# Robotic lawn mower for small gardens

## Who and why
Owners of lawns up to 600 m² want the grass kept short without doing it themselves. Our customer is a brand that sells online. Each mower travels alone as a parcel, and a return can cost the margin on several sales.

## Market
- 20,000 a year
- Lower-middle price: cost matters in every piece

## Goals
- Runs 90 minutes on a charge, drawing 35 W on average
- Cuts at least 160 mm wide
- Owner sets the cut from 25 to 50 mm or wider, in steps of 10 mm or finer, without tools
- Climbs a 30 % slope of wet grass
- Notices a bump from any side, and being lifted
- Can be picked up by its body
- Owner changes blades, battery and wheels with common hand tools

## Limits
- 660 x 440 x 270 mm, 9 kg
- Survives 0.6 m drops in its carton
- IP56; sun, wet cuttings, 0 to 40 °C

## Safety
- IEC 60335-2-107
- A stop control on top that takes a 150 N slap; blades at rest within 2 s

## Must work with
- Our boundary wire
- Our charging station, for 25.2 V lithium-ion packs, 3 A at most. Its tongue, 100 mm wide, enters from the mower's front. Two plates under the tongue, each 30 mm wide and 52 mm apart between centres, sit 171 ± 2 mm above the ground the wheels stand on.

## Maker
A garden-appliance firm with its own moulding and assembly. Its suppliers cover castings, sheet metal, extrusions, machining, pressings, rubber, springs, welding, prototypes, electronics and motors.

---

## What a wet slope asks of the wheels

I size for the full 9 kg. On a 30 % slope gravity pulls back with 9 × 9.81 × 0.287 = 25 N. Rolling drag on grass, taken as 0.15 of the weight, adds 13 N. At a wheel radius of 102.5 mm, 38 N needs 3.9 N m, or 1.95 N m a wheel. The chosen gearmotors give 4 N m rated and 8 N m peak at 47 rpm, which is 0.5 m/s.

For shocks I take five times half the weight, 220 N on one wheel. A carton drop is similar: 600 mm stopped in 15 mm of packing averages 40 g, and a 0.5 kg wheel then pulls with 196 N.

## Four choices that set the layout

| Choice | Taken | Alternative | Why it loses |
|---|---|---|---|
| Driven axle | front, one caster at the tail | rear | contacts about 415 mm from the axle move 7 mm per degree of heading error; here they are 107 mm away and move 2 mm |
| Cutter | three small pivoting blades | rigid bar, 160 x 30 x 2 mm | the bar carries about 7 J at 2,900 rpm, a pivoting blade 0.6 J |
| Height setting | six-start thread | single start, 8 mm pitch | 25 mm of range takes three turns, so no simple dial |
| Bump sensing | floating shell | front bumper | misses the sides, the tail and a lift |

## Keeping the wheel's load out of the gearbox

The wheel's middle stands 60 mm outside the gearbox face. On an 8 mm gearbox shaft made that long, 220 N would bend it to 220 × 60 / 50.3 = 262 MPa. So a separate 10 mm spindle runs in two sealed bearings 15 mm apart. The gearbox shaft drives it through a pin in a slot and carries torque only.

A 3 mm cross pin passes the torque on. At 8 N m it shears at 800 N / 7.1 mm² = 113 MPa. Bearing directly on the plastic wheel it would press with about 22 MPa, so it turns a 27 mm steel hexagon, whose flats press with about 10 MPa.

## Cutting, and one turn for the height

A 57 mm motor drives the disc directly, with 0.2 N m rated. Of the 35 W, travel takes about 11 W and electronics about 3 W. The remaining 20 W or so means roughly 0.05 N m at the blades. They sweep 180 mm.

The motor stands in a keyed cup. A lead of 48 mm moves it 40 mm in 300° of knob. So steep a thread may run back: 10 N of cutter weight turns the knob with 10 × 48 / 2π = 76 N mm. A leaf spring clicks every 5 mm and holds about 50 N mm before friction. Friction in the thread and seals must hold the rest.

## A shell that feels, and can be carried

The shell stands on four rubber mounts and moves 6 mm each way. Two magnets over three-axis sensors report bumps and lifts. Four posts pass through eyes in the chassis. After 3 mm of lift their 30 mm washers catch under the 24.7 mm eyes and carry the mower.

## Stopping

The button slides on two posts guided over 55 mm. Pressed 47 mm off centre it jams only above a friction of 55 / 94 = 0.59. A slap ends on the guide tubes: 150 N on one tube's 97 mm² is 1.5 MPa, where ASA yields at about 40. Either of two Hall switches shorts the blade motor's windings. The wheels ramp down in 0.5 s, since a harder stop downhill could lift the tail.

## Docking

The tongue runs in a channel 110 mm wide. Sprung contacts stand 174 mm above the ground and press down to 168 mm, which covers the station's 169 to 173 mm.

## Keeping the hose out

Two hull halves squeeze a silicone cord by a fifth. Sixteen of the 17 closing screws sit outside it; the tail screw has a sealing washer. O-rings close the drive modules, blade motor and knob. Lip seals, a V-ring and a wiper close the moving joints, and a membrane vent lets the hull breathe.

## Pieces and processes

At 20,000 a year moulds and press tools pay. Machining is kept for bearing, seal and shaft fits.

| Pieces | Material | Process and what it asks |
|---|---|---|
| Chassis halves, shell, hatch, nose, button, bezel, knob, lid tab, hinge bracket, wheel cores, hub caps | ASA, for sun | moulded; draft, mostly 2.5 to 3.5 mm walls; slides for the motor pads |
| Guards, comb, skirt, caster wheel | PP, gives when struck | moulded |
| Bearing housings, motor cup | PBT-GF30, hardly swells | moulded with stock, then turned |
| Blade disc, caster fork | PA6-GF30 | moulded |
| Height sleeve; lid | acetal; PC | moulded; thread segments do not overlap in plan |
| Tyres | TPE | moulded over the cores |
| Main seal; mounts; wiper | silicone; EPDM; NBR | pressed |
| Wheel spindles; blade hub | stainless 303; aluminium 6061-T6 | turned |
| Wheel drivers | stainless | sintered |
| Blades; wiper retainer; detent; contacts | stainless 420, 304, 301; phosphor bronze | stamped |
| Blade screws, caster stem and axle | stainless 304 | cold headed |
| Stop and caster springs | stainless 304 | coiled |
| Gasket, battery pad; key membrane | foam; PET | die cut |
| Five boards | FR4 | placed and reflowed |

Motors, battery, display, switch, bearings, shaft seals, O-rings, magnets, inserts and standard screws are bought. Sintering and cold heading lie outside the listed suppliers, so sources must be found.

## Power and leads

Seven cells in series make the 25.2 V pack that the station charges. With 2.5 Ah cells they hold 25.2 × 2.5 = 63 Wh; 2 Ah cells of the same size would hold 50.4 Wh and stop 4 minutes short of the 90. Every lead is made beforehand and most end in keyed plugs. The blade motor's lead leaves through a window in the cup's key, with a loop for the 40 mm travel. The charge leads pass a gland.

## Assembly and service

1. Fit wiper, skirt and caster to the lower chassis.
2. Slide in the drive modules from the sides, then lower in the cutter.
3. Fit the main and boundary boards, plug in the upper chassis and close the hull.
4. Add knob, lid, battery, guards, disc, wheels and shell.

Blades need a 3 mm hex key and the battery a screwdriver. A wheel needs a screwdriver for its cap and a 13 mm socket spanner, and comes out through the arch.

## Check against the brief

| Target | Verdict |
|---|---|
| 600 m² | to be tested; one charge sweeps 0.5 × 0.18 × 6,480 = 583 m² before overlap, so it takes several |
| 90 min at 35 W | met on paper for a new pack: 63 / 35 gives 108 min; whether age and cold leave the 52.5 Wh needed is to be tested |
| 160 mm cut | met, 180 mm |
| 25 to 50 mm, 10 mm steps | range and steps met, 20 to 60 mm in 5 mm steps; holding the setting to be tested |
| 30 % slope | torque met; grip to be tested, as with two thirds of the weight on the driven wheels the studs need a friction of about 0.67 |
| Bump and lift sensing | to be tested |
| Carried by its body | catches in place; strength to be tested |
| Home service | met |
| Size | met, 595 x 395 x 240 mm within 660 x 440 x 270 mm |
| 9 kg | 8 kg estimated, to be weighed |
| Carton drop, IP56, IEC 60335-2-107 | to be tested |
| Sun, wet cuttings, 0 to 40 °C | ASA suits the sun; UV-stable grades of PC, PP and TPE are still to be specified; clogging and heat to be tested |
| 150 N slap | met at the guide tubes for a straight push; off-centre bending and deck to be tested |
| Blades stop in 2 s | under 0.7 s estimated, to be tested |
| Boundary wire | a board for the pickup coils is fitted; to be tested |
| Station | widths met; heights met on nominal sizes, with 1 mm to spare at each end, so tolerances and flattened studs are to be tested; the station's 29.4 V at full charge and the cells' rating for 3 A are to be confirmed |
| Cost | not costed; pieces, tools and assembly must be priced before release |

The model still has the present motors without brakes, and it holds no firmware.

Weak spots still open:

- There is no mechanical brake. Shorted windings and gear drag hold the mower, so it may creep on a slope. After a stop it must stand still on 30 %, even with a flat battery, which asks 25 N × 102.5 mm / 2 = 1.3 N m of each wheel. That need is missed as long as no figure for the gear drag shows it. The drag must be measured before release, and if it is less, the wheels need shorter motors with spring-applied brakes, which cost money and current. The present motors end 14 mm apart, too close for brakes, but the slope takes only half their rated torque. The length of motor and brake, the current that keeps the brake open and its driver on the main board have still to be worked out.
- The shell's 6 mm only signals a hit. The posts and slipping tyres stop the mower. The posts' strength and the push on whatever is hit must be worked out.
- The blade's driver chip may reach about 107 °C at rated torque in 45 °C air. The sealed hull gets hotter in the sun; its air must be worked out, and the chip given more copper or less current if it nears its limit.
- The driver chips' pinout and land pattern need checking against the data sheet, and the firmware is still to be written.

design.py (build123d, millimetres) builds the pieces and their assembly, and ends with product, the parts list, where each made piece names the folder of its shop programs. Its other words: bodies: what moves as one, the first standing still; joins: how the copies of a body hold; joints: a tree, each at 0 in the pose drawn; after: joints that move first; holds_by: the pair that keeps a setting, or hand, or load; lifted: off the floor for this move; stops: copies that meet at the end of a range; couples: gears, screws, belts and cables; rolls: how it runs on the floor; springs: their two ends; cables: drawn only; order: each copy with the way it comes from, and how far; show: about six seconds of the product at work; along: threaded on before the wire is fixed; bends: pressed aside as the other moves; yearly: how many are made in a year; spec: the ratings, loads, sizes and flows of such a product; lead: screwed in along its way; drives: what moves each axis; tools: tool points with their payload. Part 1 of 4:

FILE: design.py
"""Robotic lawn mower for 600 m2: two driven wheels in front, a caster under the tail, three pivoting blades, a floating shell."""

import math
from functools import cache

from build123d import *

# x points forward from the drive axle, y to the mower's left, z up from the lawn.

# Mouldings and their screws
WALL, THIN, RIB = 3, 2.5, 1.8
DRAFT, DEEP_DRAFT, CORE_DRAFT = 1, 1.5, 0.5
BIG_BOSS, BIG_PILOT, BIG_CLEAR = 7.6, 3, 4.4  # for 3.9 thread-forming screws
SMALL_BOSS, SMALL_PILOT, SMALL_CLEAR = 5.8, 2.2, 3.3  # for 2.9 thread-forming screws
PCB, BOND = 1.6, 0.1  # a board's thickness; the play of a bonded magnet
SMALL_SEAL, BIG_SEAL = (3.1, 5.5, 0.5), (4.3, 9, 0.8)  # nylon washers under the screws that pass through the sealed hull

# Drive wheels
WHEEL_R, WHEEL_W, WHEEL_Y = 102.5, 38, 154  # WHEEL_Y: the inner face
AXLE_Z = WHEEL_R
TREAD_R, RIM_R, RING_R, DISH_R = 93, 88.5, 83, 80
STUDS, STUD_FOOT, STUD_TIP = 24, 9, 3.5
WEB_Z, WHEEL_RIB_Z, WHEEL_RIBS, RING_RIB_R = 16, 6, 6, 48
DRIVER_AF, DRIVER_T, DRIVER_BORE, DRIVER_SLOT = 27, 7, 10.1, (25, 3.1)  # the hexagon that takes the torque from the wheel pin
SPOKES, SPOKE_ANGLE = 3, 101
CAP_R, CAP_DISH_R, CAP_TOP, CAP_FLOOR, CAP_CENTRE, CAP_LEDGE = 79.6, 72, 37.5, 31, 44, (1.5, 0.8)
CAP_POCKET = [(28.5, 18), (40, 40.5), (62, 35), (90, 28)]  # half of a pocket, about the line between two spokes
CAP_GROOVE = [(23, 1.6), (58, 6.5), (66, 22), (80, 28)]  # half of the fork's groove
CAP_WINDOW = [(44, 1.2), (58.5, 4.6), (64, 10), (70.2, 10)]  # the orange core shows through it
HOOK_R, HOOK_W, HOOK_T, HOOK_BARB, PRY_NOTCH = 70, 9, 2, 0.7, (2.2, 8)

# Drive module, along the axle from the gearbox's face
PAD_Y, PAD_D, PAD_BORE = 113, 50.4, 42.4
PAD_SCREWS = [(x, y) for x in (-31, 31) for y in (-15, 15)]
GEARBOX_D, GEARBOX_L, GEARMOTOR_L, GEARBOX_BOSS, GEARBOX_PCD, GEARBOX_SHAFT_L = 42, 50, 106, 25, 35, 14
SHAFT_D, SPINDLE_D, SOCKET_D, CROSS_PIN = 8, 10, 16, 3
FLANGE_T, HOUSING_D, HOUSING_L = 4, 29, 49
BEARING_D, BEARING_W, BEARING_LAND, BEARINGS_Z = 22, 6, 13.8, (18, 33)  # 6900
BEARING_SEAT, BEARING_WAY, PILOT_BORE = BEARING_D - 0.05, BEARING_D + 0.1, GEARBOX_BOSS + 0.04  # the seat stays tight at 60 C
CIRCLIP_Z, CIRCLIP_GROOVE, BORE_GROOVE, CIRCLIP_SLOT, SEAL_Z = BEARINGS_Z[1] + BEARING_W, 9.6, 23, 1.1, 41.5  # DIN 471 10 x 1 and DIN 472 22 x 1
SOCKET_Z, SOCKET_END, SOCKET_BORE, COUPLING_PIN_Z, WHEEL_PIN_HOLE = 2.5, 16, 8.3, 8.5, CROSS_PIN - 0.03
COUPLING_SLOT, COUPLING_SLOT_Z = 3.1, 11
DRIVER_Z = WHEEL_Y - PAD_Y + WEB_Z - DRIVER_T
WHEEL_PIN_Z = DRIVER_Z + CROSS_PIN / 2
NUT_Z = WHEEL_Y - PAD_Y + WEB_Z + WALL
SPINDLE_END, NUT_STOP = NUT_Z + 13, NUT_Z - 0.2  # the washer comes down on the steel shoulder
PAD_ORING, ORING_GROOVE = (45, 1.5), (2.1, 1.15)  # the blade motor has the same ring

# Shell
ARCH_R, ARCH_LIP_R, ARCH_Y = 114, 126, 196
ARCH = [(ARCH_LIP_R * math.cos(math.radians(a)), ARCH_Y, AXLE_Z + ARCH_LIP_R * math.sin(math.radians(a))) for a in (153.5, 126, 100, 75, 50, 26, 2)]
# Each line has seven places from the middle of the tail to the wheel arch, six more over the arch and two across the nose
INNER = [(-300, 0, 193), (-298, 12, 193), (-291, 24, 193), (-278, 36, 194), (-238, 56, 198), (-178, 70, 203), (-100, 74, 205),
         (-66, 72, 207), (-36, 66, 209), (-12, 59, 211), (4, 53, 212), (15, 47, 214), (24, 40, 216), (27, 20, 219), (28, 0, 220)]
VALLEY = [(-333, 0, 207), (-330, 25, 207), (-320, 47, 207), (-299, 65, 207), (-245, 87, 210), (-180, 102, 215), (-95, 110, 222),
          (-52, 108, 226), (-8, 104, 227), (30, 97, 226), (60, 89, 223), (83, 81, 219), (101, 74, 214), (107, 38, 223), (109, 0, 226)]
RIDGE = [(-368, 0, 205), (-364, 33, 205), (-350, 65, 204), (-326, 87, 203), (-260, 112, 204), (-185, 132, 210), (-90, 149, 217),
         (-50, 147, 230), (-3, 143, 239), (48, 136, 234), (99, 128, 213), (139, 123, 181), (161, 120, 120), (165, 60, 120), (166, 0, 120)]
SHOULDER = [(-411, 0, 173), (-406, 50, 173), (-387, 92, 171), (-355, 118, 168), (-280, 146, 162), (-200, 172, 159), *ARCH, (162, 110, 96), (170, 0, 96)]
BULGE = [1, 1, 1, 1, 1, 1, 1, 3, 5, 5, 6, 6, 5, 0, 0]  # crown between ridge and shoulder
BUMPER_CREASE = [(182, 0, 135), (180, 60, 135), (172, 118, 134), (157, 162, 130), (139, 185, 117), (112, 194, 100)]
BUMPER_LEDGE = [(141, 0), (139, 50), (134, 96), (122, 132), (108, 155), (90, 165)]
BUMPER_Z, LEDGE_Z = 65, 175
OPENING = [(-316, 0), (-313, 20), (-303, 37), (-285, 52), (-243, 72), (-180, 86), (-100, 90), (-50, 85), (-5, 74), (27, 59), (39, 32), (43, 0)]
WINDOW = [(100, 0), (97, 45), (95, 77), (108, 99), (126, 111), (145, 114), (155, 100), (158, 55), (159, 0)]
HEM = [(-430, 130), (-370, 129), (-310, 122), (-253, 113), (-194, 106), (-100, 104)]
SKIRT_DRAFT = 1  # the skirt leans out all round
SKIRT_END, SHELL_WALL = 40, 3.5
SHELL_RIBS, SHELL_RIB_H = [(-300, 72), (-260, 90), (-220, 100), (-180, 108), (-140, 112)], 12

# Shell mounts, keepers and magnets
FLOAT, LIFT = 6, 3  # the shell moves so far to each side, and rises so far before it carries the mower
REAR_MOUNT, FRONT_MOUNT, PEDESTAL_H = (-346, 52), (52, 80), 18
STUD_BALL, STUD_H, STUD_WASHER, MOUNT_H, MOUNT_D, MOUNT_SCREWS = 8, 9, 1, 19, 13.6, 24
MOUNT_FLANGE, MOUNT_RIB_H = (MOUNT_SCREWS + 9, MOUNT_D + 2.4), 25
MOUNT_SLEEVE = (4.5, 2.6, 9, 0.5)  # diameter, length, flange and its thickness; the screw clamps the sleeve, and the flange squeezes the rubber by 0.4
MAGNET_POSTS, MAGNET_POST_D, POST_GUSSET = [(-346, 161), (52, 196)], 13.5, 13  # x and lower end, at the tail and ahead of the stop button
KEEPERS = [(-300, 112, 97, 29), (140, 127, 62, 46)]  # x, y, and the heading and length of the lug from the chassis' wall
KEEPER_D, KEEPER_INSERT, KEEPER_WASHER, LUG_W, LUG_H = 12, (5, 6.4, 9.5), (5.3, 30, 1.5), 30, 15  # the insert is an M5 heat-set one, drawn at the size of its hole

# Lower chassis; a plan is half an outline from tail to nose: x, y, corner radius
CHASSIS_PLAN = [(-396, 58, 30), (-340, 78, 100), (-260, 88, 100), (-190, 102, 100), (85, 102, 100), (132, 88, 25)]
FLOOR_Z, TAIL_FLOOR_Z, TAIL_STEP_X, PARTING_Z, RIM_Z = 72, 88, -255, 134, 140
EARS = [(0, 0.45), (1, 0.22), (2, 0.3), (3, 0.15), (3, 0.5), (3, 0.88), (4, 0.3), (5, 0.25)]  # side of the plan, place along it
EAR_OUT, EAR_W, EAR_DEEP, EAR_GUSSET, TAIL_SCREW = 9.5, 13, 15, 7, (-378, 0)
FLOOR_BOSS_H = 13.5
BAY_X, BAY_L, BAY_W, BAY_ROOF = 66, 68.4, 149, 100  # battery bay
BATTERY_Y, BATTERY_L, CELL_D, CELLS, BATTERY_H = -9, 67, 18.5, 7, 22
BAY_SOCKET, BATTERY_PAD = (82, 66), (30, 60, 4)
XT30, SOCKET_FLANGE, SOCKET_SCREWS = (15, 5.4), (31, 9), [(x, 0) for x in (-12.5, 12.5)]  # two power poles and two for the thermistor
HATCH_SCREWS = [(BAY_X + x, y) for x in (-45, 45) for y in (-48, 48)]
HATCH_T, HATCH_RIB_H, GASKET_T, GASKET_W, GASKET_GROOVE = 3.5, 8, 2, 4, 1.4  # gasket and pad are soft closed-cell EPDM foam, ASTM D1056 2A1
VENT, VENT_D = (-308, 12), 8
GRID_X, TAIL_GRID_X, GRID_Y, GRID_H = (-234, -206, -168, -130, -96, -62, -28), (-367, -344, -320, -296, -272), (-52, -24, 0, 24, 52), 10

# Upper chassis
APRON_Z, TIER_Z, DECK_Z, POD_Z, TIER_FRONT = 146, 158, 192, 204, 70
DECK_PLAN = [(-322, 36, 20), (-250, 76, 80), (-170, 90, 80), (-15, 90, 30), (25, 64, 30), (63, 52, 14)]
GROOVE_PLAY, SEAL_W, SEAL_H, SEAL_SQUEEZE, SEAL_FLANK, SEAL_NUBS = 0.6, 3.2, 3.8, 0.8, 20, 20
POD_X, POD_L, POD_W = -70, 68, 108  # display and keys
MEMBRANE = (POD_L - 4, POD_W - 4, 0.175)
LCD_X, LCD_Z, LCD_HOLES, LCD_VIEW = -58, 193, (31, 75), (17, 66)
KEY_X, KEY_PITCH, KEYS, KEY_HOLE = -91, 13, 6, 10.5
KEY_BOARD, KEY_BOARD_X, KEY_BOARD_Z = (21, 96), -88.5, 192.7
KEY_SCREWS = [(-2.5, -43.5), (-2.5, 43.5), (6, 0)]
KEY_PLUG = (6.5, 20)
RAIN = [(-12, 57), (-12, 67)]
NOSE_GLAND, GLAND_PITCH, GLAND_WASHER, GLAND_SEAT = (106, 0), 2.6, (12, 16, 1.2), 1  # the rubber washer is squeezed to the seat's height
SWITCH, SWITCH_HOLE, SWITCH_PANEL, SWITCH_DEPTH, SWITCH_TABS, SWITCH_TIP = (-121, 61), 23, 2, 17, [(0, -3.5), (0, 3.5)], 10  # main switch under the lid
LOOM_CLIPS, LOOM_Z = [(-215, -64), (-112, -68)], 176

# Lid, its tab and its hinge
LID_EDGE = [(-291, 0, 203), (-288, 19, 203), (-276, 36, 203), (-238, 57, 205), (-177, 74, 208), (-110, 78, 210), (-60, 74, 211), (-33, 63, 211), (-24, 38, 211), (-22, 0, 211)]
LID_CROWN = [(-320, 209), (-230, 226), (-140, 233), (-70, 233), (0, 227)]
LID_Z, LID_BEVEL, LID_CAMBER, LID_OPENS = 200, 0.55, 17, 150  # open, it lies back on the shell
HINGE_X, HINGE_Z, HINGE_PIN, KNUCKLE_R, KNUCKLE_W, LUG_T = -297, 205, 4, 7, 40, 3.5
HINGE_SCREWS = [(HINGE_X + 7, y) for y in (-15, 15)]
TAB_X, TAB_L, TAB_W, TAB_TOP, TAB_CAMBER = -45, 48, 82, 234.5, 3
TAB_SCREWS = [(-52, y) for y in (-47, 47)]
TAB_PANEL, TAB_GRIP_W, TAB_GRIP_DEEP = (30, 64, 0.4), 46, 9
TAB_EAR_Z, CATCHES, CATCH_Z, CATCH_D, CATCH_SUNK = 214, [(-30.5, y) for y in (-31.6, 31.6)], 203, 9, 0.3  # two pairs of magnets pull with 8 N

# Stop button
BUTTON_PLAN = [(-11, 47, 12), (21, 47, 24), (32, 0, 70)]
BUTTON_Z, BUTTON_TOP, BUTTON_TRAVEL, BEZEL_Z = 199, 234, 6, 204
BUTTON_X, POST_D, POST_PITCH, POST_Z, POST_PLAY = 9, 12, 36, 170, 0.2  # two guide posts
GUIDE_TOP, GUIDE_WALL, BUTTON_MAGNET_Z = BUTTON_TOP - THIN - BUTTON_TRAVEL, 2, 180.7
BEZEL_SCREWS = [(BUTTON_X - 3, y) for y in (-55.5, 55.5)]
SPRING_D, SPRING_WIRE, SPRING_COILS, SPRING_FREE = 21.5, 1.3, 7, 49
SPRING_FITTED = BUTTON_TOP - THIN - DECK_Z

# Charging nose
NOSE_PLAN = [(71.5, 72, 5), (132.5, 70, 16), (144, 0, 200)]  # its bowed front stands ahead of the apron, which leaves a drain slot of 4 x 70
NOSE_Z, NOSE_TOP, NOSE_CHANNEL, NOSE_BLEND = 168, 190, 55, 3.5
NOSE_SCREWS = [(x, y) for x in (84, 118) for y in (-51.5, 51.5)]
CONTACT_Y, CONTACT_W, CONTACT_T, CONTACT_X, CONTACT_Z = 26, 38, 0.3, 75, 156.5
CONTACT_HOLE_X, CONTACT_HOLES_Y = 5, (-7, 7)  # the inner screw also holds the lead's terminal
CONTACT_PATH = [(11, 90, 1.5), (8.4, -64, 3), (1, -52, 38), (1, -50, 3), (0.9, 76, 1.5), (3, 0, 0)]  # flat, bend, inside radius; the tip presses up under the nose's roof
CONTACT_WINDOW = (87, 129)
NOSE_DRAIN = (16, 3)  # and a notch in the rim at each side

# Guards and tail skirt
SPINDLE_X = -155
GUARD_R, GUARD_FLANGE_R, GUARD_HOLE_R, GUARD_EDGE_Z, GUARD_HEM_Z, GUARD_TOOTH_Z = 174, 104, 82, 60, 48, 33
GUARD_SIDE, GUARD_FRONT, GUARD_RAKE = 76.5, -104, 25
GUARD_TEETH, TOOTH_W = (75.2, *range(81, 150, 7)), 11
GUARD_RIB = [(171.6, GUARD_TOOTH_Z + 1), (163, 50), (95, 61)]  # lower edge of the rib behind each tooth
GUARD_SCREWS = [(-130, 87), (-168, 88), (-203, 85.5)]
SKIRT_PLAN = [(-392, 75, 35), (-200, 75, 20)]
SKIRT_FRONT, SKIRT_Z, SKIRT_LIP_Z, SKIRT_STEP, SKIRT_BLEND = -259, 42, 60, 8, 3.5
SKIRT_SCREWS = [(x, y) for x, half in ((-367, 46), (-272, 56)) for y in (-half, half)]
COMB_X, COMB_L, COMB_W, COMB_Z, COMB_FINS, COMB_PITCH = -24, 64, 186, 42, 11, 16
COMB_SCREWS = [(-28, y) for y in (-72, -24, 24, 72)]

# Caster
CASTER_X, TRAIL, CASTER_R, CASTER_W, CASTER_HUB = -320, 24, 34, 24, 28
CASTER_AXLE, FORK_GAP, FORK_LEG, FORK_Z = 6, 29, 3.5, 78
STEM_D, STEM_NECK, STEM_FOOT, STEM_COLLAR, STEM_STEP, STEM_TOP, STEM_GROOVE, STEM_SLOT = 9.8, 7.8, 69, 85, 103, 142, 7, 1
COLLAR_D, STEM_POCKET = 15, 5 + BOND / 2
TOWER_Z, TOWER_D, TOWER_FOOT, TOWER_LEDGE, BUSH_L, CASTER_DROP = 128, 16, 18, 116, 10, 6
TOP_BUSH, FOOT_BUSH, BUSH_GRIP = (8, 10, 15), (10, 12, 18), 0.09  # bore, outside, flange; pressed in, they leave the stem 0.14 of play
DROP_SPRING_D, DROP_WIRE, DROP_COILS, DROP_FREE = 9.7, 0.6, 9, 28  # 2.5 N on the lawn and 1.5 N dropped; the tail bears 4 N or more on any slope
STEM_CLIP_Z = TOWER_Z + 1 + CASTER_DROP

# Cutter and height unit
CUT_LOW, CUT_HIGH, CUT_HEIGHT, CUT_WIDTH = 20, 60, 40, 180
CUP_R, CUP_H, CUP_FLOOR, CUP_LEAD_IN, CUP_Z = 36, 116, 10, 0.8, CUT_HEIGHT + 12
CUP_KEY_W, CUP_KEY_Z, CUP_KEY_H, CUP_KEY_R, CUP_WINDOW, CUP_PLAY = 21, 51, 11, 46, (16.6, 8.3), 0.15
LEAD, STARTS, THREAD_H, THREAD_CREST, THREAD_FLANK, THREAD_PLAY = 48, 6, 2.5, 2.3, 30, 0.3
THREAD_FROM, THREAD_FLAT, SEGMENT_Z, SEGMENT_ARC = 64, 33.5, 141.5, 36
SLEEVE_R, SLEEVE_BORE_R, SLEEVE_TOP, SLEEVE_FLANGE_Z, SLEEVE_FLANGE_R = 41.2, 38.8, 207, 174, 52.5
DRUM_R, DRUM_TOP, WIPER_R, WIPER_H = 44.4, 138, 40, 8
WIPER_BORE_R, WIPER_LIP_Z, WIPER_LIP_T, WIPER_GRIP = 38.4, 3.5, 1, 0.25
RETAINER_R, RETAINER_BORE_R, RETAINER_T, RETAINER_PCD = 50.5, 37.5, 0.8, 93
KNOB_R, KNOB_Z, KNOB_SEAT_R, KNOB_GRIP, KNOB_TURN = 50, 197, 39.4, (77, 15, 12), 360 * (CUT_HIGH - CUT_LOW) / LEAD
KNOB_BARB, BARB_Z, BARB_W, BARBS = 0.5, SLEEVE_TOP - 2.8, 6, (45, 135, 225, 315)
CLICKS = [180 - KNOB_TURN / 2 + KNOB_TURN * k / 8 for k in range(9)]  # one for each 5 mm
DETENT_R, DETENT_W, DETENT_T, DETENT_Z, DETENT_NOTCH = 49.3, 6, 0.6, 180.1, 1
DETENT_PATH = [(33, -40, 2.4), (3.2, 80, 2.4), (3, 0, 0)]  # its nose is drawn 0.3 into the notch
DETENT_HOLES = (3.5, 11.5)
V_RING_Z, V_RING_H, KNOB_ORING, KNOB_STEP_Z = DECK_Z + 1.5, 9, (74, 2.5), SLEEVE_TOP - 7.5
MOTOR_D, MOTOR_L, MOTOR_BOSS, MOTOR_PCD, MOTOR_SHAFT_L, MOTOR_FLAT, MOTOR_COLLAR = 57, 56, 22, 36, 23, 3, 12
HUB_D, HUB_NECK, HUB_Z, HUB_T, HUB_H, HUB_PCD, HUB_SPIGOT, SPIGOT_L = 38, 16, 4.2, 7.5, 17, 27, 14, 2.5
DISC_R, DISC_Z, DISC_RIM_Z, DISC_RIB_Z, DISC_BOSS_Z, BLADES = 75, 1.2, 9, 6.5, 8.5, 3
INSERT_HOLE, INSERT_FLANGE = 5.6, (7.9, 0.8)  # for headed M4 x 8.1 heat-set inserts
BLADE_L, BLADE_W, BLADE_T, BLADE_HOLE, BLADE_HOLES, BLADE_BEVEL = 35, 18, 0.6, 5.8, 21, 20
PIVOT_R = math.sqrt((CUT_WIDTH / 2) ** 2 - (BLADE_W / 2) ** 2) - (BLADE_L + BLADE_HOLES) / 2
PIVOT_HEAD, PIVOT_HEAD_H, PIVOT_SHOULDER, PIVOT_THREAD = 10, 3, 5.5, 7

# Boards and their plugs
MAIN_BOARD, MAIN_X, MAIN_Z = (130, 150), -5, 128
MAIN_SCREWS = [(x, y) for x in (-57, 57) for y in (-52, 52)]
MAIN_PLUGS = {  # kind, x, y, turn
    "battery": ("power", 42, 66, 90), "charger": ("power", 22, 66, 0), "switch": ("switch", 34, 42, 180), "thermistor": ("thermistor", 58, 6, 90),
    "left motor": ("motor", -56, 22, 90), "right motor": ("motor", -56, -22, 90), "blade motor": ("motor", -38, 66, 0),
    "keys": ("key", -30, -68, 0), "display": ("signal", -9, -68, 0), "tail": ("sensor", -52, -68, 0), "stop": ("sensor", 10, -68, 0), "boundary": ("signal", 56, -38, 90), "rain": ("rain", 2, 68, 0)}
PLUGS = {  # length, width, socket's and mated height
    "power": (7.9, 8.5, 9.4, 16.5), "switch": (11.8, 8.5, 9.4, 16.5), "motor": (15.6, 7.4, 9.9, 17.5), "key": (17.9, 4.5, 6, 8), "sensor": (13.9, 4.5, 6, 8), "signal": (9.9, 4.5, 6, 8),
    "rain": (5.9, 4.5, 6, 8), "thermistor": (7.4, 5.8, 7, 9.8)}
VH_PINS, VH_PITCH = {"power": 2, "switch": 3}, 3.96
STOP_BOARD, STOP_X, STOP_SCREWS, STOP_PLUG, STOP_SENSOR_Y = (66, 18), 24, [(-28, 0), (-2, 0)], (12, 0), 6.8
TAIL_BOARD, TAIL_X, TAIL_SCREWS, TAIL_PLUG = (52, 36), (CASTER_X + MAGNET_POSTS[0][0]) / 2, [(0, -13), (0, 13)], (-15, 12)
HALL_BOSSES = (2, 7)  # of the stop board and the tail board
COIL_BOARD, COIL_X, COIL_Z, COIL_SCREWS, COIL_PLUG = (16, 124), 116, 92, [(0, -28), (0, 28)], (0, -40)


def tan(degrees):
    return math.tan(math.radians(degrees))


def polar(r, degrees, x=0):
    return x + r * math.cos(math.radians(degrees)), r * math.sin(math.radians(degrees))


def both_sides(places):
    return [(x, side * y) for x, y in places for side in (-1, 1)]


def shifted(places, dx):
    return [(x + dx, y) for x, y in places]


def plan(half, grow=0):
    """An outline with round corners, symmetric about the x axis."""
    corners = [*half, *[(x, -y, r) for x, y, r in half[::-1] if y]][::-1]
    with BuildSketch() as outline:
        Polygon(*[c[:2] for c in corners], align=None)
        for x, y, r in corners:
            if r:
                fillet(outline.vertices().sort_by_distance((x, y, 0))[0], r)
        if grow:
            offset(amount=grow, kind=Kind.INTERSECTION)
    return outline.sketch


def oblong(length, width, r, x=0, y=0):
    with BuildSketch() as outline:
        with Locations((x, y)):
            RectangleRounded(length, width, r) if r else Rectangle(length, width)
    return outline.sketch


def drafted(outline, z0, z1, draft=DRAFT):
    """The outline at z0, drawn to z1 and narrowing on the way."""
    solids = [Solid.extrude_taper(f if f.normal_at().Z > 0 else -f, (0, 0, abs(z1 - z0)), draft) for f in outline.faces()]
    return [Pos(0, 0, z0) * (s if z1 > z0 else s.mirror(Plane.XY)) for s in solids]


def pegs(places, d, z0, z1, draft=CORE_DRAFT):
    """Bosses or cored holes of diameter d at z1, widening toward z0."""
    planes = [Plane((x, y, z0), z_dir=(0, 0, z1 - z0)) for x, y in places]
    return [Solid.make_cone(d / 2 + abs(z1 - z0) * tan(draft), d / 2, abs(z1 - z0), p) if draft else Solid.make_cylinder(d / 2, abs(z1 - z0), p) for p in planes]


def holes(places, d, z0, z1):
    return pegs(places, d, z0, z1, 0)


def rib(a, b, z0, z1, t=RIB):
    """A rib from a to b in plan, rooted at z0."""
    line = Vector(b) - Vector(a)
    return Location((Vector(a) + Vector(b)) / 2, (0, 0, math.degrees(math.atan2(line.Y, line.X)))) * drafted(oblong(line.length, t, 0), z0, z1, CORE_DRAFT)[0]


def turned(profile, x=0):
    """A body of revolution from (radius, z) points, upright at x."""
    with BuildPart() as body:
        with BuildSketch(Plane.XZ.shift_origin((x, 0, 0))):
            with BuildLine():
                Polyline(*profile, close=True)
            make_face()
        revolve(axis=Axis((x, 0, 0), (0, 0, 1)))
    return body.part


def across(points, half, plane=Plane.XZ):
    """A profile drawn to both sides of its plane."""
    with BuildPart() as body:
        with BuildSketch(plane):
            with BuildLine():
                Polyline(*points, close=True)
            make_face()
        extrude(amount=half, both=True)
    return body.part


def bent_strip(path, t, width):
    """A strip that starts along x with its underside at z = 0; each (flat, bend, inside radius) of the path bends it up."""
    point, heading, edges = Vector(0, t / 2), 0, []
    for flat, bend, r in path:
        edges.append(Edge.make_line(point, point := point + Vector(polar(flat, heading))))
        if bend:
            centre = point + Vector(polar(r + t / 2, heading + math.copysign(90, bend)))
            middle, end = (centre + (point - centre).rotate(Axis.Z, a) for a in (bend / 2, bend))
            edges.append(Edge.make_three_point_arc(point, middle, end))
            point, heading = end, heading + bend
    sides = [[e.positions((0, 0.5, 1))[k] + e.tangent_at(k / 2).rotate(Axis.Z, 90) * side * t / 2 for k in range(3)] for side in (-1, 1) for e in edges]
    lines = [Edge.make_three_point_arc(*p) if e.geom_type == GeomType.CIRCLE else Edge.make_line(p[0], p[2]) for p, e in zip(sides, edges * 2)]
    ends = [Edge.make_line(sides[0][0], sides[len(edges)][0]), Edge.make_line(sides[len(edges) - 1][2], sides[-1][2])]
    return Solid.extrude(Plane.XZ.offset(-width / 2) * Face(Wire([*lines, *ends])), (0, -width, 0))


def flipped(p):
    return Vector(p.X, -p.Y, p.Z)


def curve(points, closed=False):
    return Edge.make_spline(points, periodic=closed, parameters=list(range(len(points) + closed)))


def neighbours(row, j):
    return row[j - 1] if j else flipped(row[1]), row[j + 1] if j + 1 < len(row) else flipped(row[-2])


def level(row, z):
    return [Vector(p.X, p.Y, z) for p in row]


def sloped(row, z, slope):
    """The line at height z of a wall that runs through row and leans out by slope on its way down."""
    out = []
    for j, p in enumerate(row):
        before, after = neighbours(row, j)
        way = Vector(0, 1, 0) if p.Y >= ARCH_Y else Vector(before.Y - after.Y, after.X - before.X, 0).normalized()
        out.append(Vector(p.X, p.Y, z) + way * (p.Z - z) * slope)
    return out


def inset(net, depth, corners=()):
    """A net of half rings, from the top down, with each point moved in by depth from all the faces that meet there."""
    out = [[] for _ in net]
    for i, row in enumerate(net):
        for j, p in enumerate(row):
            before, after = neighbours(row, j)
            ways = [(p - before).normalized(), (after - p).normalized()]
            downs = [(net[k][j] - p) * (k - i) for k in (i - 1, i + 1) if 0 <= k < len(net)]
            normals = [w.cross(d).normalized() for w in (ways if j in corners else [ways[0] + ways[1]]) for d in downs]
            step = Vector()
            for _ in range(12):
                step += sum((n * (-depth - n.dot(step)) for n in normals), Vector()) / len(normals)
            out[i].append(p + step)
    return out


def skinned(bands):
    """A solid from bands of rings: smooth within a band, creased between bands, flat at both ends."""
    faces = [f for band in bands for f in Shell.make_loft(band, ruled=len(band) == 2).faces()]
    solid = Solid(Shell([*faces, Face(bands[0][0]), Face(bands[-1][-1])]))
    return solid.fix() if solid.volume > 0 else Solid(solid.wrapped.Reversed()).fix()


def smooth_plan(half, z):
    with BuildSketch(Plane.XY.offset(z)) as outline:
        with BuildLine():
            Spline(*half, *[(x, -y) for x, y in half[-2:0:-1]], periodic=True)
        make_face()
    return outline.sketch


@cache
def canopy(depth):
    """Tail, flanks, wheel arches and bonnet, depth under the shell's outer face."""
    inner, valley, ridge, shoulder = ([Vector(p) for p in row] for row in (INNER, VALLEY, RIDGE, SHOULDER))
    middle = [(a + b) / 2 for a, b in zip(ridge, shoulder)]
    middle = [m + (o - m) * b for m, o, b in zip(middle, inset([ridge, middle, shoulder], -1, (6, 12))[1], BULGE)]
    net = inset([inner, valley, ridge, middle, shoulder, sloped(shoulder, SKIRT_END, tan(SKIRT_DRAFT))], depth, (6, 12))
    eye = [Vector(0.9 * p.X - 14, p.Y / 2, LID_Z - depth) for p in inner]
    rings = []
    for p in (eye, *net[:-1], level(net[-1], SKIRT_END - depth)):
        tail, arch, nose = [*map(flipped, p[6:0:-1]), *p[:7]], p[6:13], [*p[12:], *map(flipped, p[13:11:-1])]
        rings.append(Wire([curve(tail), curve(arch), curve(nose), curve([*map(flipped, arch[::-1])])]))
    return skinned([rings[0:2], rings[1:3], rings[2:4], rings[3:6], rings[5:7]])


@cache
def bumper(depth):
    """The band across the nose, with its ledge."""
    crease, ledge = [Vector(p) for p in BUMPER_CREASE[::-1]], [Vector(x, y, LEDGE_Z) for x, y in BUMPER_LEDGE[::-1]]
    crease, ledge = ([row[0] + Vector(-25, 1, 0), *row] for row in (crease, ledge))
    net = inset([ledge, crease, sloped(crease, SKIRT_END, tan(SKIRT_DRAFT))], depth, (0,))
    rings = []
    for row in (level(net[0], LEDGE_Z - depth), net[1], level(net[2], SKIRT_END - 5 - depth)):
        line = [*row[1:], *map(flipped, row[-2:0:-1])]
        rings.append(Wire([curve(line), Edge.make_line(line[-1], line[0])]))
    return skinned([rings[:2], rings[1:]])


def under_hem(lift=0):
    """All that lies below the shell's lower edge and inside its wheel arches."""
    with BuildPart() as room:
        with BuildSketch(Plane.XZ):
            with BuildLine():
                hem = Spline(*[(x, z + lift) for x, z in HEM])
                Polyline(hem @ 1, (0, BUMPER_Z + lift), (300, BUMPER_Z + lift), (300, -50), (-500, -50), (-500, HEM[0][1] + lift), hem @ 0)
            make_face()
        extrude(amount=300, both=True)
        with BuildSketch(Plane.XZ.offset(ARCH_Y - 12), Plane.XZ.offset(-300)):
            with BuildLine():
                arch = CenterArc((0, AXLE_Z), ARCH_R + lift, 2, 176)
                Polyline(arch @ 1, arch @ 1 + (-2, -60), arch @ 0 + (2, -60), arch @ 0)
            make_face()
        extrude(amount=300 - ARCH_Y + 12)
    return room.part


def mount_places():
    """Where the four ball studs stand, and which way the flanges of their rubber mounts lie."""
    return [Location((x, side * y, z + STUD_WASHER), (0, 0, turn)) for (x, y), z, turn in ((REAR_MOUNT, TIER_Z, 90), (FRONT_MOUNT, TIER_Z + PEDESTAL_H, 0)) for side in (-1, 1)]


def mount_screws():
    return [p * Pos(x, 0, STUD_H + MOUNT_H) for p in mount_places() for x in (-MOUNT_SCREWS / 2, MOUNT_SCREWS / 2)]


def keeper_places():
    """Where the shell's four posts pass through lugs of the lower chassis, and how long each lug is; a place's x axis points away from the wall."""
    return [(Location((x, side * y, 0), (0, 0, side * heading)), length) for x, y, heading, length in KEEPERS for side in (-1, 1)]


KEEPER_POSTS, KEEPER_Z = both_sides([keeper[:2] for keeper in KEEPERS]), PARTING_Z - LUG_H - LIFT


def make_shell():
    seats, (tail_x, tail_z) = [(tuple(p.position)[:2], p.position.Z) for p in mount_screws()], MAGNET_POSTS[0]
    with BuildPart() as ribs:  # under the flanks
        add([rib((x, side * y), (x, side * ARCH_Y), 222, 150, 2.4) for x, y in SHELL_RIBS for side in (-1, 1)])
        add(canopy(SHELL_RIB_H), mode=Mode.SUBTRACT)
    with BuildPart() as bosses:  # for the rubber mounts, the magnets and the keepers
        add([pegs([at], SMALL_BOSS, 240, z)[0] for at, z in seats] + [pegs([(x, 0)], MAGNET_POST_D, 240, z)[0] for x, z in MAGNET_POSTS] + pegs(KEEPER_POSTS, KEEPER_D, 210, KEEPER_Z))
        add([p * rib((0, -MOUNT_FLANGE[1] / 2), (0, MOUNT_FLANGE[1] / 2), STUD_H + MOUNT_H + MOUNT_RIB_H, STUD_H + MOUNT_H, THIN) for p in mount_places()])  # they keep the mounts' flanges from twisting
        add([rib(polar(POST_GUSSET, a, tail_x), polar(-POST_GUSSET, a, tail_x), 240, tail_z + 11, WALL) for a in (0, 90)])
        add([rib(a, b, 210, PARTING_Z + 5, WALL) for x, y in KEEPER_POSTS for a, b in (((x - POST_GUSSET, y), (x + 2 * POST_GUSSET, y)), ((x, y), (x, math.copysign(ARCH_Y, y))))])  # gussets
        add(ribs.part)
        add(canopy(SHELL_WALL / 2) + bumper(SHELL_WALL / 2), mode=Mode.INTERSECT)
    with BuildPart() as pilots:  # the keepers' posts are hollow into the skin, against sink marks
        add(pegs(KEEPER_POSTS, KEEPER_INSERT[1] - 1.6, KEEPER_Z, KEEPER_Z + 90))
        add(canopy(THIN) + bumper(THIN), mode=Mode.INTERSECT)
    with BuildPart() as shell:
        add([canopy(0), bumper(0)])
        add([canopy(SHELL_WALL), bumper(SHELL_WALL)], mode=Mode.SUBTRACT)
        add(under_hem(), mode=Mode.SUBTRACT)
        extrude(smooth_plan(OPENING, 150), amount=100, dir=(0, 0, 1), mode=Mode.SUBTRACT)
        extrude(smooth_plan(WINDOW, 140), amount=100, dir=(0, 0, 1), mode=Mode.SUBTRACT)
        add(bosses.part)
        add([pegs([at], SMALL_PILOT, z, z + 12)[0] for at, z in seats] + holes(KEEPER_POSTS, KEEPER_INSERT[1], KEEPER_Z, KEEPER_Z + KEEPER_INSERT[2] + 1) + [pilots.part], mode=Mode.SUBTRACT)
        add([h for (x, z), deep in zip(MAGNET_POSTS, (41, 22)) for h in holes([(x, 0)], 10 + BOND, z, z + 5) + pegs([(x, 0)], 8.6, z + 5, z + deep)], mode=Mode.SUBTRACT)
    return shell.part


def cambered(crown, camber, half, depth):
    """All below a crown through (x, z) points that falls by camber at half to each side."""
    sections = []
    for x, z in crown:
        left, right = Vector(x, -half, z - camber - depth), Vector(x, half, z - camber - depth)
        sections.append(Wire([Edge.make_three_point_arc(left, (x, 0, z - depth), right), *Wire.make_polygon([right, (x, half, 150), (x, -half, 150), left], close=False).edges()]))
    return Solid.make_loft(sections)


@cache
def lid_body(depth):
    edge = [Vector(p) for p in LID_EDGE]
    net = inset([sloped(edge, 236, LID_BEVEL), edge, sloped(edge, LID_Z - 8, tan(2))], depth)
    rings = [Wire([curve([*row, *map(flipped, row[-2:0:-1])], True)]) for row in (level(net[0], 236 - depth * 0.48), net[1], level(net[2], LID_Z - 8 - depth))]
    return skinned([rings[:2], rings[1:]]) & cambered(LID_CROWN, LID_CAMBER, 100, depth)


def knuckle_body(depth):
    r, low = KNUCKLE_R - depth, LID_Z - 8 - depth
    with BuildPart() as knuckle:
        add(drafted(oblong(26 - 2 * depth, KNUCKLE_W - 2 * depth, 0, HINGE_X - KNUCKLE_R + 13), low, HINGE_Z + r))
        fillet(knuckle.edges().filter_by(Axis.Y).group_by(Axis.Z)[-1].sort_by(Axis.X)[0], r)
    return knuckle.part


def tab_notch(grow=0):
    return drafted(oblong(TAB_L + 20 + 2 * grow, TAB_W + 0.6 + 2 * grow, 4, TAB_X + 9.7), LID_Z - 10, 240, 0.1)


def make_lid():
    with BuildPart() as bosses:
        add(pegs(TAB_SCREWS, SMALL_BOSS, 236, TAB_EAR_Z))
        add(lid_body(THIN / 2), mode=Mode.INTERSECT)
    with BuildPart() as lid:
        add([lid_body(0), knuckle_body(0)])
        add([lid_body(THIN), knuckle_body(THIN)], mode=Mode.SUBTRACT)
        split(bisect_by=Plane.XY.offset(LID_Z))
        add(bosses.part)
        add(tab_notch() + pegs(TAB_SCREWS, SMALL_PILOT, TAB_EAR_Z, TAB_EAR_Z + 9), mode=Mode.SUBTRACT)
        with Locations((HINGE_X, 0, HINGE_Z)):
            Cylinder(HINGE_PIN / 2 + 0.1, KNUCKLE_W + 2, rotation=(90, 0, 0), mode=Mode.SUBTRACT)
    return lid.part


def under_tab(depth):
    return cambered([(x, TAB_TOP - drop) for x, drop in ((TAB_X - 30, 0), (TAB_X, 1.2), (TAB_X + 30, 3.5))], TAB_CAMBER, TAB_W / 2 + 1, depth)


def tab_grip(grow=0, draft=DRAFT):
    """The room for the fingers under the tab's front lip."""
    return drafted(oblong(2 * TAB_GRIP_DEEP + 2 * grow, TAB_GRIP_W + 2 * grow, 3 + grow, TAB_X + TAB_L / 2), TAB_EAR_Z - THIN, 240, draft)[0]


def make_lid_tab():
    low, panel, magnet = TAB_EAR_Z - THIN, oblong(*TAB_PANEL[:2], 2, TAB_X), CATCH_Z + CATCH_SUNK + 3
    with BuildPart() as room:
        add(drafted(oblong(TAB_L - 2 * THIN, TAB_W - 2 * THIN, 2, TAB_X), low, 240, 2))
        add(tab_grip(RIB, -DRAFT), mode=Mode.SUBTRACT)
        add(tab_grip())
        add(under_tab(THIN), mode=Mode.INTERSECT)
    with BuildPart() as recess:
        add(drafted(panel, 240, low, 2))
        add(under_tab(TAB_PANEL[2]), mode=Mode.SUBTRACT)
    with BuildPart() as tab:
        add(drafted(oblong(TAB_L, TAB_W, 4.5, TAB_X), low, 240, 2))
        add(under_tab(0), mode=Mode.INTERSECT)
        fillet(tab.faces().sort_by(Axis.Z)[-1].edges(), 1.5)
        add(drafted(oblong(10, 2 * TAB_SCREWS[1][1] + 9, 4, TAB_SCREWS[1][0]), low, TAB_EAR_Z))  # ears under the lid
        add([room.part, recess.part], mode=Mode.SUBTRACT)
        add(pegs(CATCHES, CATCH_D, TAB_TOP - 5.3, CATCH_Z))  # posts for the catch's magnets
        add(holes(CATCHES, 6 + BOND, CATCH_Z, magnet) + pegs(CATCHES, 4.6, magnet, TAB_TOP - 7), mode=Mode.SUBTRACT)
        add(holes(TAB_SCREWS, SMALL_CLEAR, low, TAB_EAR_Z), mode=Mode.SUBTRACT)
        with BuildSketch(Plane.XY.offset(TAB_TOP - 2.4)):  # hollow for the thumb
            with Locations((TAB_X, 0)):
                SlotOverall(36, 8, rotation=90)
        extrude(amount=3, mode=Mode.SUBTRACT)
    return tab.part


def make_hinge_bracket():
    base, inner = DECK_Z + WALL, KNUCKLE_W / 2 + 0.1
    with BuildPart() as lugs:
        with BuildSketch(Plane.XZ):
            with BuildLine():
                top = CenterArc((HINGE_X, HINGE_Z), 5.5, 8, 168)
                Polyline(top @ 1, (HINGE_X - 6.2, base), (HINGE_X + 7, base), top @ 0)
            make_face()
        extrude(amount=KNUCKLE_W, both=True)
        add(Compound([rib((HINGE_X - 8, y), (HINGE_X + 8, y), base, HINGE_Z + 6, LUG_T) for y in (-inner - LUG_T / 2, inner + LUG_T / 2)]), mode=Mode.INTERSECT)
    with BuildPart() as bracket:
        add([*drafted(plan([(HINGE_X - 7, inner + LUG_T + 1, 1), (HINGE_X + 24, inner + LUG_T + 1, 3)]), DECK_Z, base), lugs.part])
        add(holes(HINGE_SCREWS, SMALL_CLEAR, DECK_Z, base), mode=Mode.SUBTRACT)
        with Locations((HINGE_X, 0, HINGE_Z)):
            Cylinder(HINGE_PIN / 2 - 0.04, 60, rotation=(90, 0, 0), mode=Mode.SUBTRACT)
    return bracket.part


def make_shell_mount():
    """Stands on its ball stud's origin. The stalk bends when the shell is bumped, and the socket slides up the ball when the shell is lifted."""
    top, ball, mouth = STUD_H + MOUNT_H, STUD_BALL / 2, STUD_H - 5
    with BuildPart() as mount:
        add(drafted(oblong(*MOUNT_FLANGE, 7), top, top - WALL))
        add(pegs([(0, 0)], MOUNT_D - 0.8, top - WALL, mouth, DRAFT))
        add(pegs([(0, 0)], MOUNT_D - 6, top, STUD_H + ball + THIN, DRAFT), mode=Mode.SUBTRACT)
        with Locations((0, 0, STUD_H)):
            Sphere(ball, mode=Mode.SUBTRACT)
        add(turned([(0, STUD_H), (ball, STUD_H), (ball + 0.15, mouth + 0.6), (ball + 0.6, mouth), (0, mouth)]), mode=Mode.SUBTRACT)
        add(holes([(-MOUNT_SCREWS / 2, 0), (MOUNT_SCREWS / 2, 0)], MOUNT_SLEEVE[0] - 0.4, top - WALL, top), mode=Mode.SUBTRACT)
    return mount.part


def ear_places():
    """The screws that close the chassis; each place's y axis points away from the wall."""
    corners = [Vector(x, y) for x, y, _ in CHASSIS_PLAN] + [Vector(CHASSIS_PLAN[-1][0], -CHASSIS_PLAN[-1][1])]
    places = []
    for k, t in EARS:
        way = corners[k + 1] - corners[k]
        at, turn = corners[k] + way * t + way.normalized().rotate(Axis.Z, 90) * EAR_OUT, math.degrees(math.atan2(way.Y, way.X))
        places += [Location((at.X, at.Y, 0), (0, 0, turn)), Location((at.X, -at.Y, 0), (0, 0, 180 - turn))]
    return places


def ear_plan(into_wall):
    with BuildSketch() as ear:
        with Locations((0, -EAR_OUT - into_wall)):
            Rectangle(EAR_W, EAR_OUT + into_wall + 5, align=(Align.CENTER, Align.MIN))
        fillet(ear.vertices().group_by(Axis.Y)[-1], 5)
    return ear.sketch


DRIVES = [Rot(0, 0, turn) * Location((0, -PAD_Y, AXLE_Z), (90, 0, 0)) for turn in (0, 180)]  # right, left
FLOOR_SCREWS = both_sides(GUARD_SCREWS) + HATCH_SCREWS + COMB_SCREWS
ROOF_SCREWS = [(BAY_SOCKET[0] + x, BAY_SOCKET[1] + y) for x, y in SOCKET_SCREWS]
RETAINER_HOLES = [polar(RETAINER_PCD / 2, a) for a in (0, 120, 240)]
RETAINER_SCREWS = shifted(RETAINER_HOLES, SPINDLE_X)


def tail_step(depth):
    return across([(-420, 60), (TAIL_STEP_X + depth + 4, 60), (TAIL_STEP_X + depth, TAIL_FLOOR_Z + depth), (-420, TAIL_FLOOR_Z + depth)], 120)


def motor_pad():
    """Ring and four bosses for a drive module, in the module's place; they grow out of the side wall."""
    deep = PAD_Y - CHASSIS_PLAN[3][1] + 2.5
    with BuildPart() as pad:
        add(pegs([(0, 0)], PAD_D, -deep, 0, DRAFT) + pegs(PAD_SCREWS, BIG_BOSS, -deep, 0))
        add([rib((0.66 * x, 0.66 * y), (0.92 * x, 0.92 * y), -deep, -0.5) for x, y in PAD_SCREWS])
    return pad.part


def keeper_lug(length):
    """An upturned tray from the wall to a keeper's post; its eye ends the shell's travel, and the keeper's washer catches under it."""
    foot, eye = PARTING_Z - LUG_H, KEEPER_D + 2 * (PARTING_Z - KEEPER_Z) * tan(CORE_DRAFT) + 2 * FLOAT + 0.1
    outline = [(-length - 6, LUG_W / 2, 0), (LUG_W / 2, LUG_W / 2, LUG_W / 2 - 1)]
    with BuildPart() as lug:
        add(drafted(plan(outline), PARTING_Z, foot, CORE_DRAFT))
        add(drafted(plan([(-length - 7, LUG_W / 2 - THIN, 0), (0, LUG_W / 2 - THIN, 0)]), foot, PARTING_Z - WALL), mode=Mode.SUBTRACT)
        add(pegs([(0, 0)], eye + 2 * THIN, PARTING_Z, foot))
        add(pegs([(0, 0)], eye, foot, PARTING_Z), mode=Mode.SUBTRACT)
    return lug.part

def make_lower_chassis():
    floor, tail_floor, roof, tail_top, guide = FLOOR_Z + WALL, TAIL_FLOOR_Z + WALL, BAY_ROOF + WALL, TIER_Z - WALL, FLOOR_Z + WIPER_H
    pillars, short_posts = shifted(MAIN_SCREWS[:2], MAIN_X), shifted(MAIN_SCREWS[2:], MAIN_X)
    coil_posts, ears, caster, drum = shifted(COIL_SCREWS, COIL_X), ear_places(), [(CASTER_X, 0)], [(SPINDLE_X, 0)]
    with BuildPart() as room:
        add(drafted(plan(CHASSIS_PLAN, (RIM_Z - PARTING_Z) * tan(DEEP_DRAFT) - WALL), RIM_Z, floor, DEEP_DRAFT))
        add(tail_step(WALL), mode=Mode.SUBTRACT)
        fillet(room.faces().sort_by(Axis.Z)[0].edges().filter_by(lambda e: e.center().X > TAIL_STEP_X + 10), 1.5)
    with BuildPart() as grid:  # ribs on both floors
        add([rib((x, -110), (x, 110), z, z + GRID_H, 2) for places, z in ((GRID_X, floor), (TAIL_GRID_X, tail_floor)) for x in places]
            + [rib((TAIL_STEP_X + 1, y), (GRID_X[-1], y), floor, floor + GRID_H, 2) for y in GRID_Y] + [rib((-400, y), (TAIL_STEP_X + 1, y), tail_floor, tail_floor + GRID_H, 2) for y in GRID_Y[1:-1]])
        add(drafted(plan(CHASSIS_PLAN, -WALL / 2), PARTING_Z, floor, DEEP_DRAFT), mode=Mode.INTERSECT)
        add(tail_step(WALL / 2), mode=Mode.SUBTRACT)
    with BuildPart() as ear:
        add(drafted(ear_plan(4.5), PARTING_Z, PARTING_Z - WALL))
        add(pegs([(0, 0)], BIG_BOSS, PARTING_Z - WALL, PARTING_Z - EAR_DEEP) + [rib((0, -2.5), (0, -EAR_OUT - 2), PARTING_Z - WALL, PARTING_Z - EAR_DEEP + 2)])
        add(pegs([(0, 0)], BIG_PILOT, PARTING_Z, PARTING_Z - EAR_DEEP + 2), mode=Mode.SUBTRACT)
    with BuildPart() as chassis:
        add(drafted(plan(CHASSIS_PLAN), PARTING_Z, FLOOR_Z, DEEP_DRAFT))
        add(tail_step(0), mode=Mode.SUBTRACT)
        fillet(chassis.faces().sort_by(Axis.Z)[0].edges().filter_by(lambda e: e.center().X > TAIL_STEP_X + 10), 4)
        add(drafted(plan(CHASSIS_PLAN), PARTING_Z, RIM_Z, DEEP_DRAFT))  # tongue for the main seal
        add([p * ear.part for p in ears] + [p * motor_pad() for p in DRIVES] + [p * keeper_lug(length) for p, length in keeper_places()])
        add(room.part, mode=Mode.SUBTRACT)
        # Battery bay, guide drum, caster tower, pillars and bosses
        add(drafted(oblong(BAY_L + 2 * WALL, BAY_W + 2 * WALL, 5, BAY_X), floor, roof) + pegs(drum, 2 * DRUM_R - 1, floor, DRUM_TOP)
            + pegs(caster, TOWER_D, tail_floor, TOWER_Z) + pegs(caster, TOWER_FOOT, tail_floor, STEM_STEP) + pegs(pillars, 14, floor, MAIN_Z - 10, 2) + pegs([TAIL_SCREW], 14, tail_floor, tail_top - 13, DRAFT))
        add(pegs(pillars, SMALL_BOSS, MAIN_Z - 10, MAIN_Z) + pegs(short_posts, SMALL_BOSS, roof, MAIN_Z) + pegs(coil_posts, SMALL_BOSS, floor, COIL_Z)
            + pegs(FLOOR_SCREWS, BIG_BOSS, floor, FLOOR_Z + FLOOR_BOSS_H) + pegs(SKIRT_SCREWS, BIG_BOSS, tail_floor, TAIL_FLOOR_Z + FLOOR_BOSS_H)
            + pegs([TAIL_SCREW], BIG_BOSS, tail_top - 13, tail_top) + pegs(RETAINER_SCREWS, SMALL_BOSS, floor, FLOOR_Z + 16))
        add(grid.part)
        bore = SLEEVE_R - 0.2
        add(turned([(0, FLOOR_Z), (WIPER_R + 0.1, FLOOR_Z), (WIPER_R, guide), (CUP_R + CUP_PLAY, guide), (CUP_R + CUP_PLAY, guide + WALL),
                    (bore, guide + WALL), (bore + 0.55, DRUM_TOP), (0, DRUM_TOP)], SPINDLE_X), mode=Mode.SUBTRACT)
        add([rib(polar(SLEEVE_BORE_R + 0.1, a, SPINDLE_X), polar(SLEEVE_R + 1.2, a, SPINDLE_X), guide + WALL, PARTING_Z, THIN) for a in range(0, 360, 60)])  # the sleeve stands on these
        slot = CUP_Z + CUP_KEY_Z + CUT_LOW - CUT_HEIGHT
        add(drafted(oblong(CUP_KEY_W + 0.5 + 2 * (DRUM_TOP - slot) * tan(CORE_DRAFT), 2 * CUP_KEY_R + 4, 0, SPINDLE_X), DRUM_TOP, slot, CORE_DRAFT)
            + drafted(oblong(BAY_L, BAY_W, 2, BAY_X), FLOOR_Z, BAY_ROOF) + pegs(pillars, 9, FLOOR_Z, MAIN_Z - 10 - THIN, 2) + pegs([TAIL_SCREW], 9, TAIL_FLOOR_Z, tail_top - 13 - THIN, DRAFT)
            + holes(caster, FOOT_BUSH[1] - BUSH_GRIP, TAIL_FLOOR_Z, TAIL_FLOOR_Z + BUSH_L) + holes(caster, TOP_BUSH[1] - BUSH_GRIP, TOWER_Z - BUSH_L, TOWER_Z), mode=Mode.SUBTRACT)
        add(pegs(caster, STEM_D + 0.7, TAIL_FLOOR_Z + BUSH_L, TOWER_LEDGE) + holes(caster, STEM_NECK + 0.6, TOWER_LEDGE, TOWER_Z - BUSH_L)
            + pegs([TAIL_SCREW], BIG_PILOT, tail_top, tail_top - 12) + pegs(RETAINER_SCREWS, SMALL_PILOT, FLOOR_Z, FLOOR_Z + 14), mode=Mode.SUBTRACT)
        add(pegs(pillars + short_posts, SMALL_PILOT, MAIN_Z, MAIN_Z - 10) + pegs(coil_posts, SMALL_PILOT, COIL_Z, COIL_Z - 12)
            + pegs(FLOOR_SCREWS, BIG_PILOT, FLOOR_Z, FLOOR_Z + FLOOR_BOSS_H - 2) + pegs(SKIRT_SCREWS, BIG_PILOT, TAIL_FLOOR_Z, TAIL_FLOOR_Z + FLOOR_BOSS_H - 2)
            + holes([VENT], VENT_D, TAIL_FLOOR_Z, tail_floor) + drafted(oblong(XT30[0] + 0.4, XT30[1] + 0.4, 0, *BAY_SOCKET), roof, BAY_ROOF)
            + [p * h for p in DRIVES for h in pegs([(0, 0)], PAD_BORE, 0, -18) + pegs(PAD_SCREWS, BIG_PILOT, 0, -13)], mode=Mode.SUBTRACT)
        add([rib((BAY_X + side * 18, y), (BAY_X + side * (BAY_L / 2 + 1), y), BAY_ROOF, floor + 4) for side in (-1, 1) for y in [BATTERY_Y + CELLS * CELL_D / 2 + 1.1]])  # keep the battery off its plug
        add(pegs(ROOF_SCREWS, SMALL_BOSS, BAY_ROOF, roof - 9.5))
        add(pegs(ROOF_SCREWS, SMALL_PILOT, roof, roof - 8), mode=Mode.SUBTRACT)
    return chassis.part


def tier_end(depth):
    """What is cut from the first tier to leave the apron under the charging nose."""
    return across([(TIER_FRONT - depth, APRON_Z - depth), (200, APRON_Z - depth), (200, 170), (TIER_FRONT - depth - 0.8, 170)], 120)


def hall_places():
    """The two Hall boards hang with their parts downward: between the stop button's guides, and between caster stem and tail magnet."""
    return [Location((x, 0, roof - WALL - boss), (180, 0, 0)) for x, roof, boss in zip((STOP_X, TAIL_X), (DECK_Z, TIER_Z), HALL_BOSSES)]


def hall_screws():
    return [[place * Pos(*at) for at in screws] for place, screws in zip(hall_places(), (STOP_SCREWS, TAIL_SCREWS))]


def detent_place():
    (arm, bend, r), (slope, _, _) = DETENT_PATH[:2]
    nose = arm + polar(slope, bend)[0] - polar(2 * r + DETENT_T, bend)[1]
    return Location((SPINDLE_X - DETENT_R, -nose, DETENT_Z - DETENT_T), (0, 0, 90))


def flat(places):
    return [tuple(p.position)[:2] for p in places]


BUTTON_POSTS = [(BUTTON_X, y) for y in (-POST_PITCH / 2, POST_PITCH / 2)]
LCD_SCREWS = both_sides([(LCD_X + x, LCD_HOLES[1] / 2) for x in (-LCD_HOLES[0] / 2, LCD_HOLES[0] / 2)])
KEY_PLACES = [(KEY_X, (k - (KEYS - 1) / 2) * KEY_PITCH) for k in range(KEYS)]


def make_upper_chassis():
    under, inner = DECK_Z - WALL, -WALL - GROOVE_PLAY
    pedestals, knob, well, magnet = both_sides([FRONT_MOUNT]), [(SPINDLE_X, 0)], POST_Z - BUTTON_TRAVEL - 0.5, CATCH_Z - CATCH_SUNK - 3
    hall = [(flat(screws), screws[0].position.Z) for screws in hall_screws()]
    detent, keys = flat([detent_place() * Pos(x, 0) for x in DETENT_HOLES]), shifted(KEY_SCREWS, KEY_BOARD_X)
    collar = SLEEVE_FLANGE_Z + WALL + 0.3
    with BuildPart() as tier:
        add(drafted(plan(CHASSIS_PLAN, inner), APRON_Z, TIER_Z, DEEP_DRAFT))
        add(tier_end(0), mode=Mode.SUBTRACT)
        fillet(tier.faces().sort_by(Axis.Z)[-1].edges(), 3)
    with BuildPart() as console:
        add(drafted(plan(DECK_PLAN), TIER_Z, DECK_Z, 3) + drafted(oblong(POD_L, POD_W, 8, POD_X), DECK_Z, POD_Z, 3))
        fillet(console.faces().filter_by(Axis.Z).sort_by(Axis.Z)[1].outer_wire().edges(), 3)
    with BuildPart() as room:
        add(drafted(plan(CHASSIS_PLAN, inner - THIN), PARTING_Z, TIER_Z - WALL, DEEP_DRAFT))
        add(tier_end(WALL), mode=Mode.SUBTRACT)
        add(drafted(plan(DECK_PLAN, 0.15 - WALL), TIER_Z - WALL, under, 3) + drafted(oblong(POD_L - 2 * THIN, POD_W - 2 * THIN, 5.5, POD_X), under, POD_Z - WALL, 2)
            + pegs(pedestals, 16, TIER_Z - WALL, TIER_Z + PEDESTAL_H - WALL, 2))
    with BuildPart() as groove:
        add(drafted(plan(CHASSIS_PLAN, GROOVE_PLAY), PARTING_Z, APRON_Z - WALL))
        add(drafted(plan(CHASSIS_PLAN, inner + 0.16), APRON_Z - WALL, PARTING_Z), mode=Mode.SUBTRACT)
    with BuildPart() as ear:  # with a gusset on each side of the screw
        add([rib((x, 1 - EAR_OUT), (x, 0), PARTING_Z + WALL, PARTING_Z + WALL + EAR_GUSSET) for x in (-EAR_W / 2 + 1.2, EAR_W / 2 - 1.2)])
        add(across([(0, PARTING_Z + WALL), (0, APRON_Z), (GROOVE_PLAY - EAR_OUT, APRON_Z)], EAR_W, Plane.YZ), mode=Mode.SUBTRACT)
        add(drafted(ear_plan(2), PARTING_Z, PARTING_Z + WALL))
    with BuildPart() as chassis:
        add(drafted(plan(CHASSIS_PLAN, GROOVE_PLAY + THIN), PARTING_Z, APRON_Z, DEEP_DRAFT))
        fillet(chassis.faces().sort_by(Axis.Z)[-1].edges(), 2)
        add([tier.part, console.part, *pegs(pedestals, 21, TIER_Z, TIER_Z + PEDESTAL_H, 2), *[p * ear.part for p in ear_places()]])
        add([room.part, groove.part], mode=Mode.SUBTRACT)
        # Collar and seal land of the knob, guides of the stop button, clips and bosses
        guide = POST_D + 2 * POST_PLAY + 2 * GUIDE_WALL
        add(pegs(knob, 2 * SLEEVE_R + 9.4, under, collar) + pegs(knob, 2 * KNOB_R, DECK_Z, V_RING_Z) + pegs(CATCHES, CATCH_D, DECK_Z, CATCH_Z)
            + pegs(BUTTON_POSTS, guide + 1, DECK_Z, GUIDE_TOP) + pegs(BUTTON_POSTS, guide, under, well - THIN)
            + [b for (at, z), high in zip(hall, HALL_BOSSES) for b in pegs(at, SMALL_BOSS, z + high, z)] + pegs(hall[0][0], SMALL_BOSS, DECK_Z, hall[0][1] + 10)
            + pegs(detent, SMALL_BOSS, under, DETENT_Z) + pegs(HINGE_SCREWS, SMALL_BOSS, under, DECK_Z - 10)
            + pegs(keys, SMALL_BOSS, POD_Z - WALL, KEY_BOARD_Z + PCB) + pegs(LCD_SCREWS, 4.5, POD_Z - WALL, LCD_Z))
        add([rib((x, -half), (x, half), under, under - 7) for x, half in ((-262, 64.5), (-228, 77))])
        add([rib((POD_X + POD_L / 2, y), (DECK_PLAN[-1][0] - 3.5, y), under, under - 9) for _, y in BUTTON_POSTS])  # take a slap on the stop button
        add([rib((x, y + side * 1.9), (x, y + side * 8), under, LOOM_Z - 4, THIN) for x, y in LOOM_CLIPS for side in (-1, 1)])
        add(turned([(0, collar), (SLEEVE_R + 0.7, collar), (SLEEVE_R + 0.9, V_RING_Z), (0, V_RING_Z)], SPINDLE_X), mode=Mode.SUBTRACT)
        add(pegs(BUTTON_POSTS, POST_D + 2 * POST_PLAY - 0.1, GUIDE_TOP, well) + holes([SWITCH], SWITCH_HOLE, under, DECK_Z) + holes([SWITCH], SWITCH_HOLE + 5, under, DECK_Z - SWITCH_PANEL)
            + drafted(oblong(*LCD_VIEW, 1.5, LCD_X), POD_Z, POD_Z - WALL) + holes(KEY_PLACES, KEY_HOLE, POD_Z - WALL, POD_Z)
            + holes(CATCHES, 6 + BOND, magnet, CATCH_Z) + pegs(CATCHES, 4.6, magnet, DECK_Z) + holes([TAIL_SCREW], BIG_CLEAR, TIER_Z - WALL, TIER_Z)
            + [h for at, z in hall for h in pegs(at, SMALL_PILOT, z, z + 8.5)] + pegs(detent, SMALL_PILOT, DETENT_Z, DETENT_Z + 10) + pegs(HINGE_SCREWS, SMALL_PILOT, DECK_Z, DECK_Z - 8.5)
            + pegs(keys, SMALL_PILOT, KEY_BOARD_Z + PCB, POD_Z - 1.2) + holes(LCD_SCREWS, 1.7, LCD_Z, POD_Z - WALL)
            + holes(flat(ear_places()), BIG_CLEAR, PARTING_Z, PARTING_Z + WALL) + holes(NOSE_SCREWS, BIG_CLEAR, APRON_Z - WALL, APRON_Z) + holes([NOSE_GLAND], 12.3, APRON_Z - WALL, APRON_Z)
            + holes(BEZEL_SCREWS + RAIN, SMALL_CLEAR, under, DECK_Z) + [p * holes([(0, 0)], 5.3, -STUD_WASHER, -STUD_WASHER - WALL)[0] for p in mount_places()], mode=Mode.SUBTRACT)
        with BuildSketch(Plane.XY.offset(DECK_Z)):  # the height scale's ticks
            with Locations(*[Location(polar(KNOB_R + 4, a, SPINDLE_X), a) for a in CLICKS]):
                Rectangle(5, 1.2)
        extrude(amount=-0.4, mode=Mode.SUBTRACT)
    return chassis.part


SEAL_MIDDLE = RIM_Z + (SEAL_H - SEAL_SQUEEZE) / 2
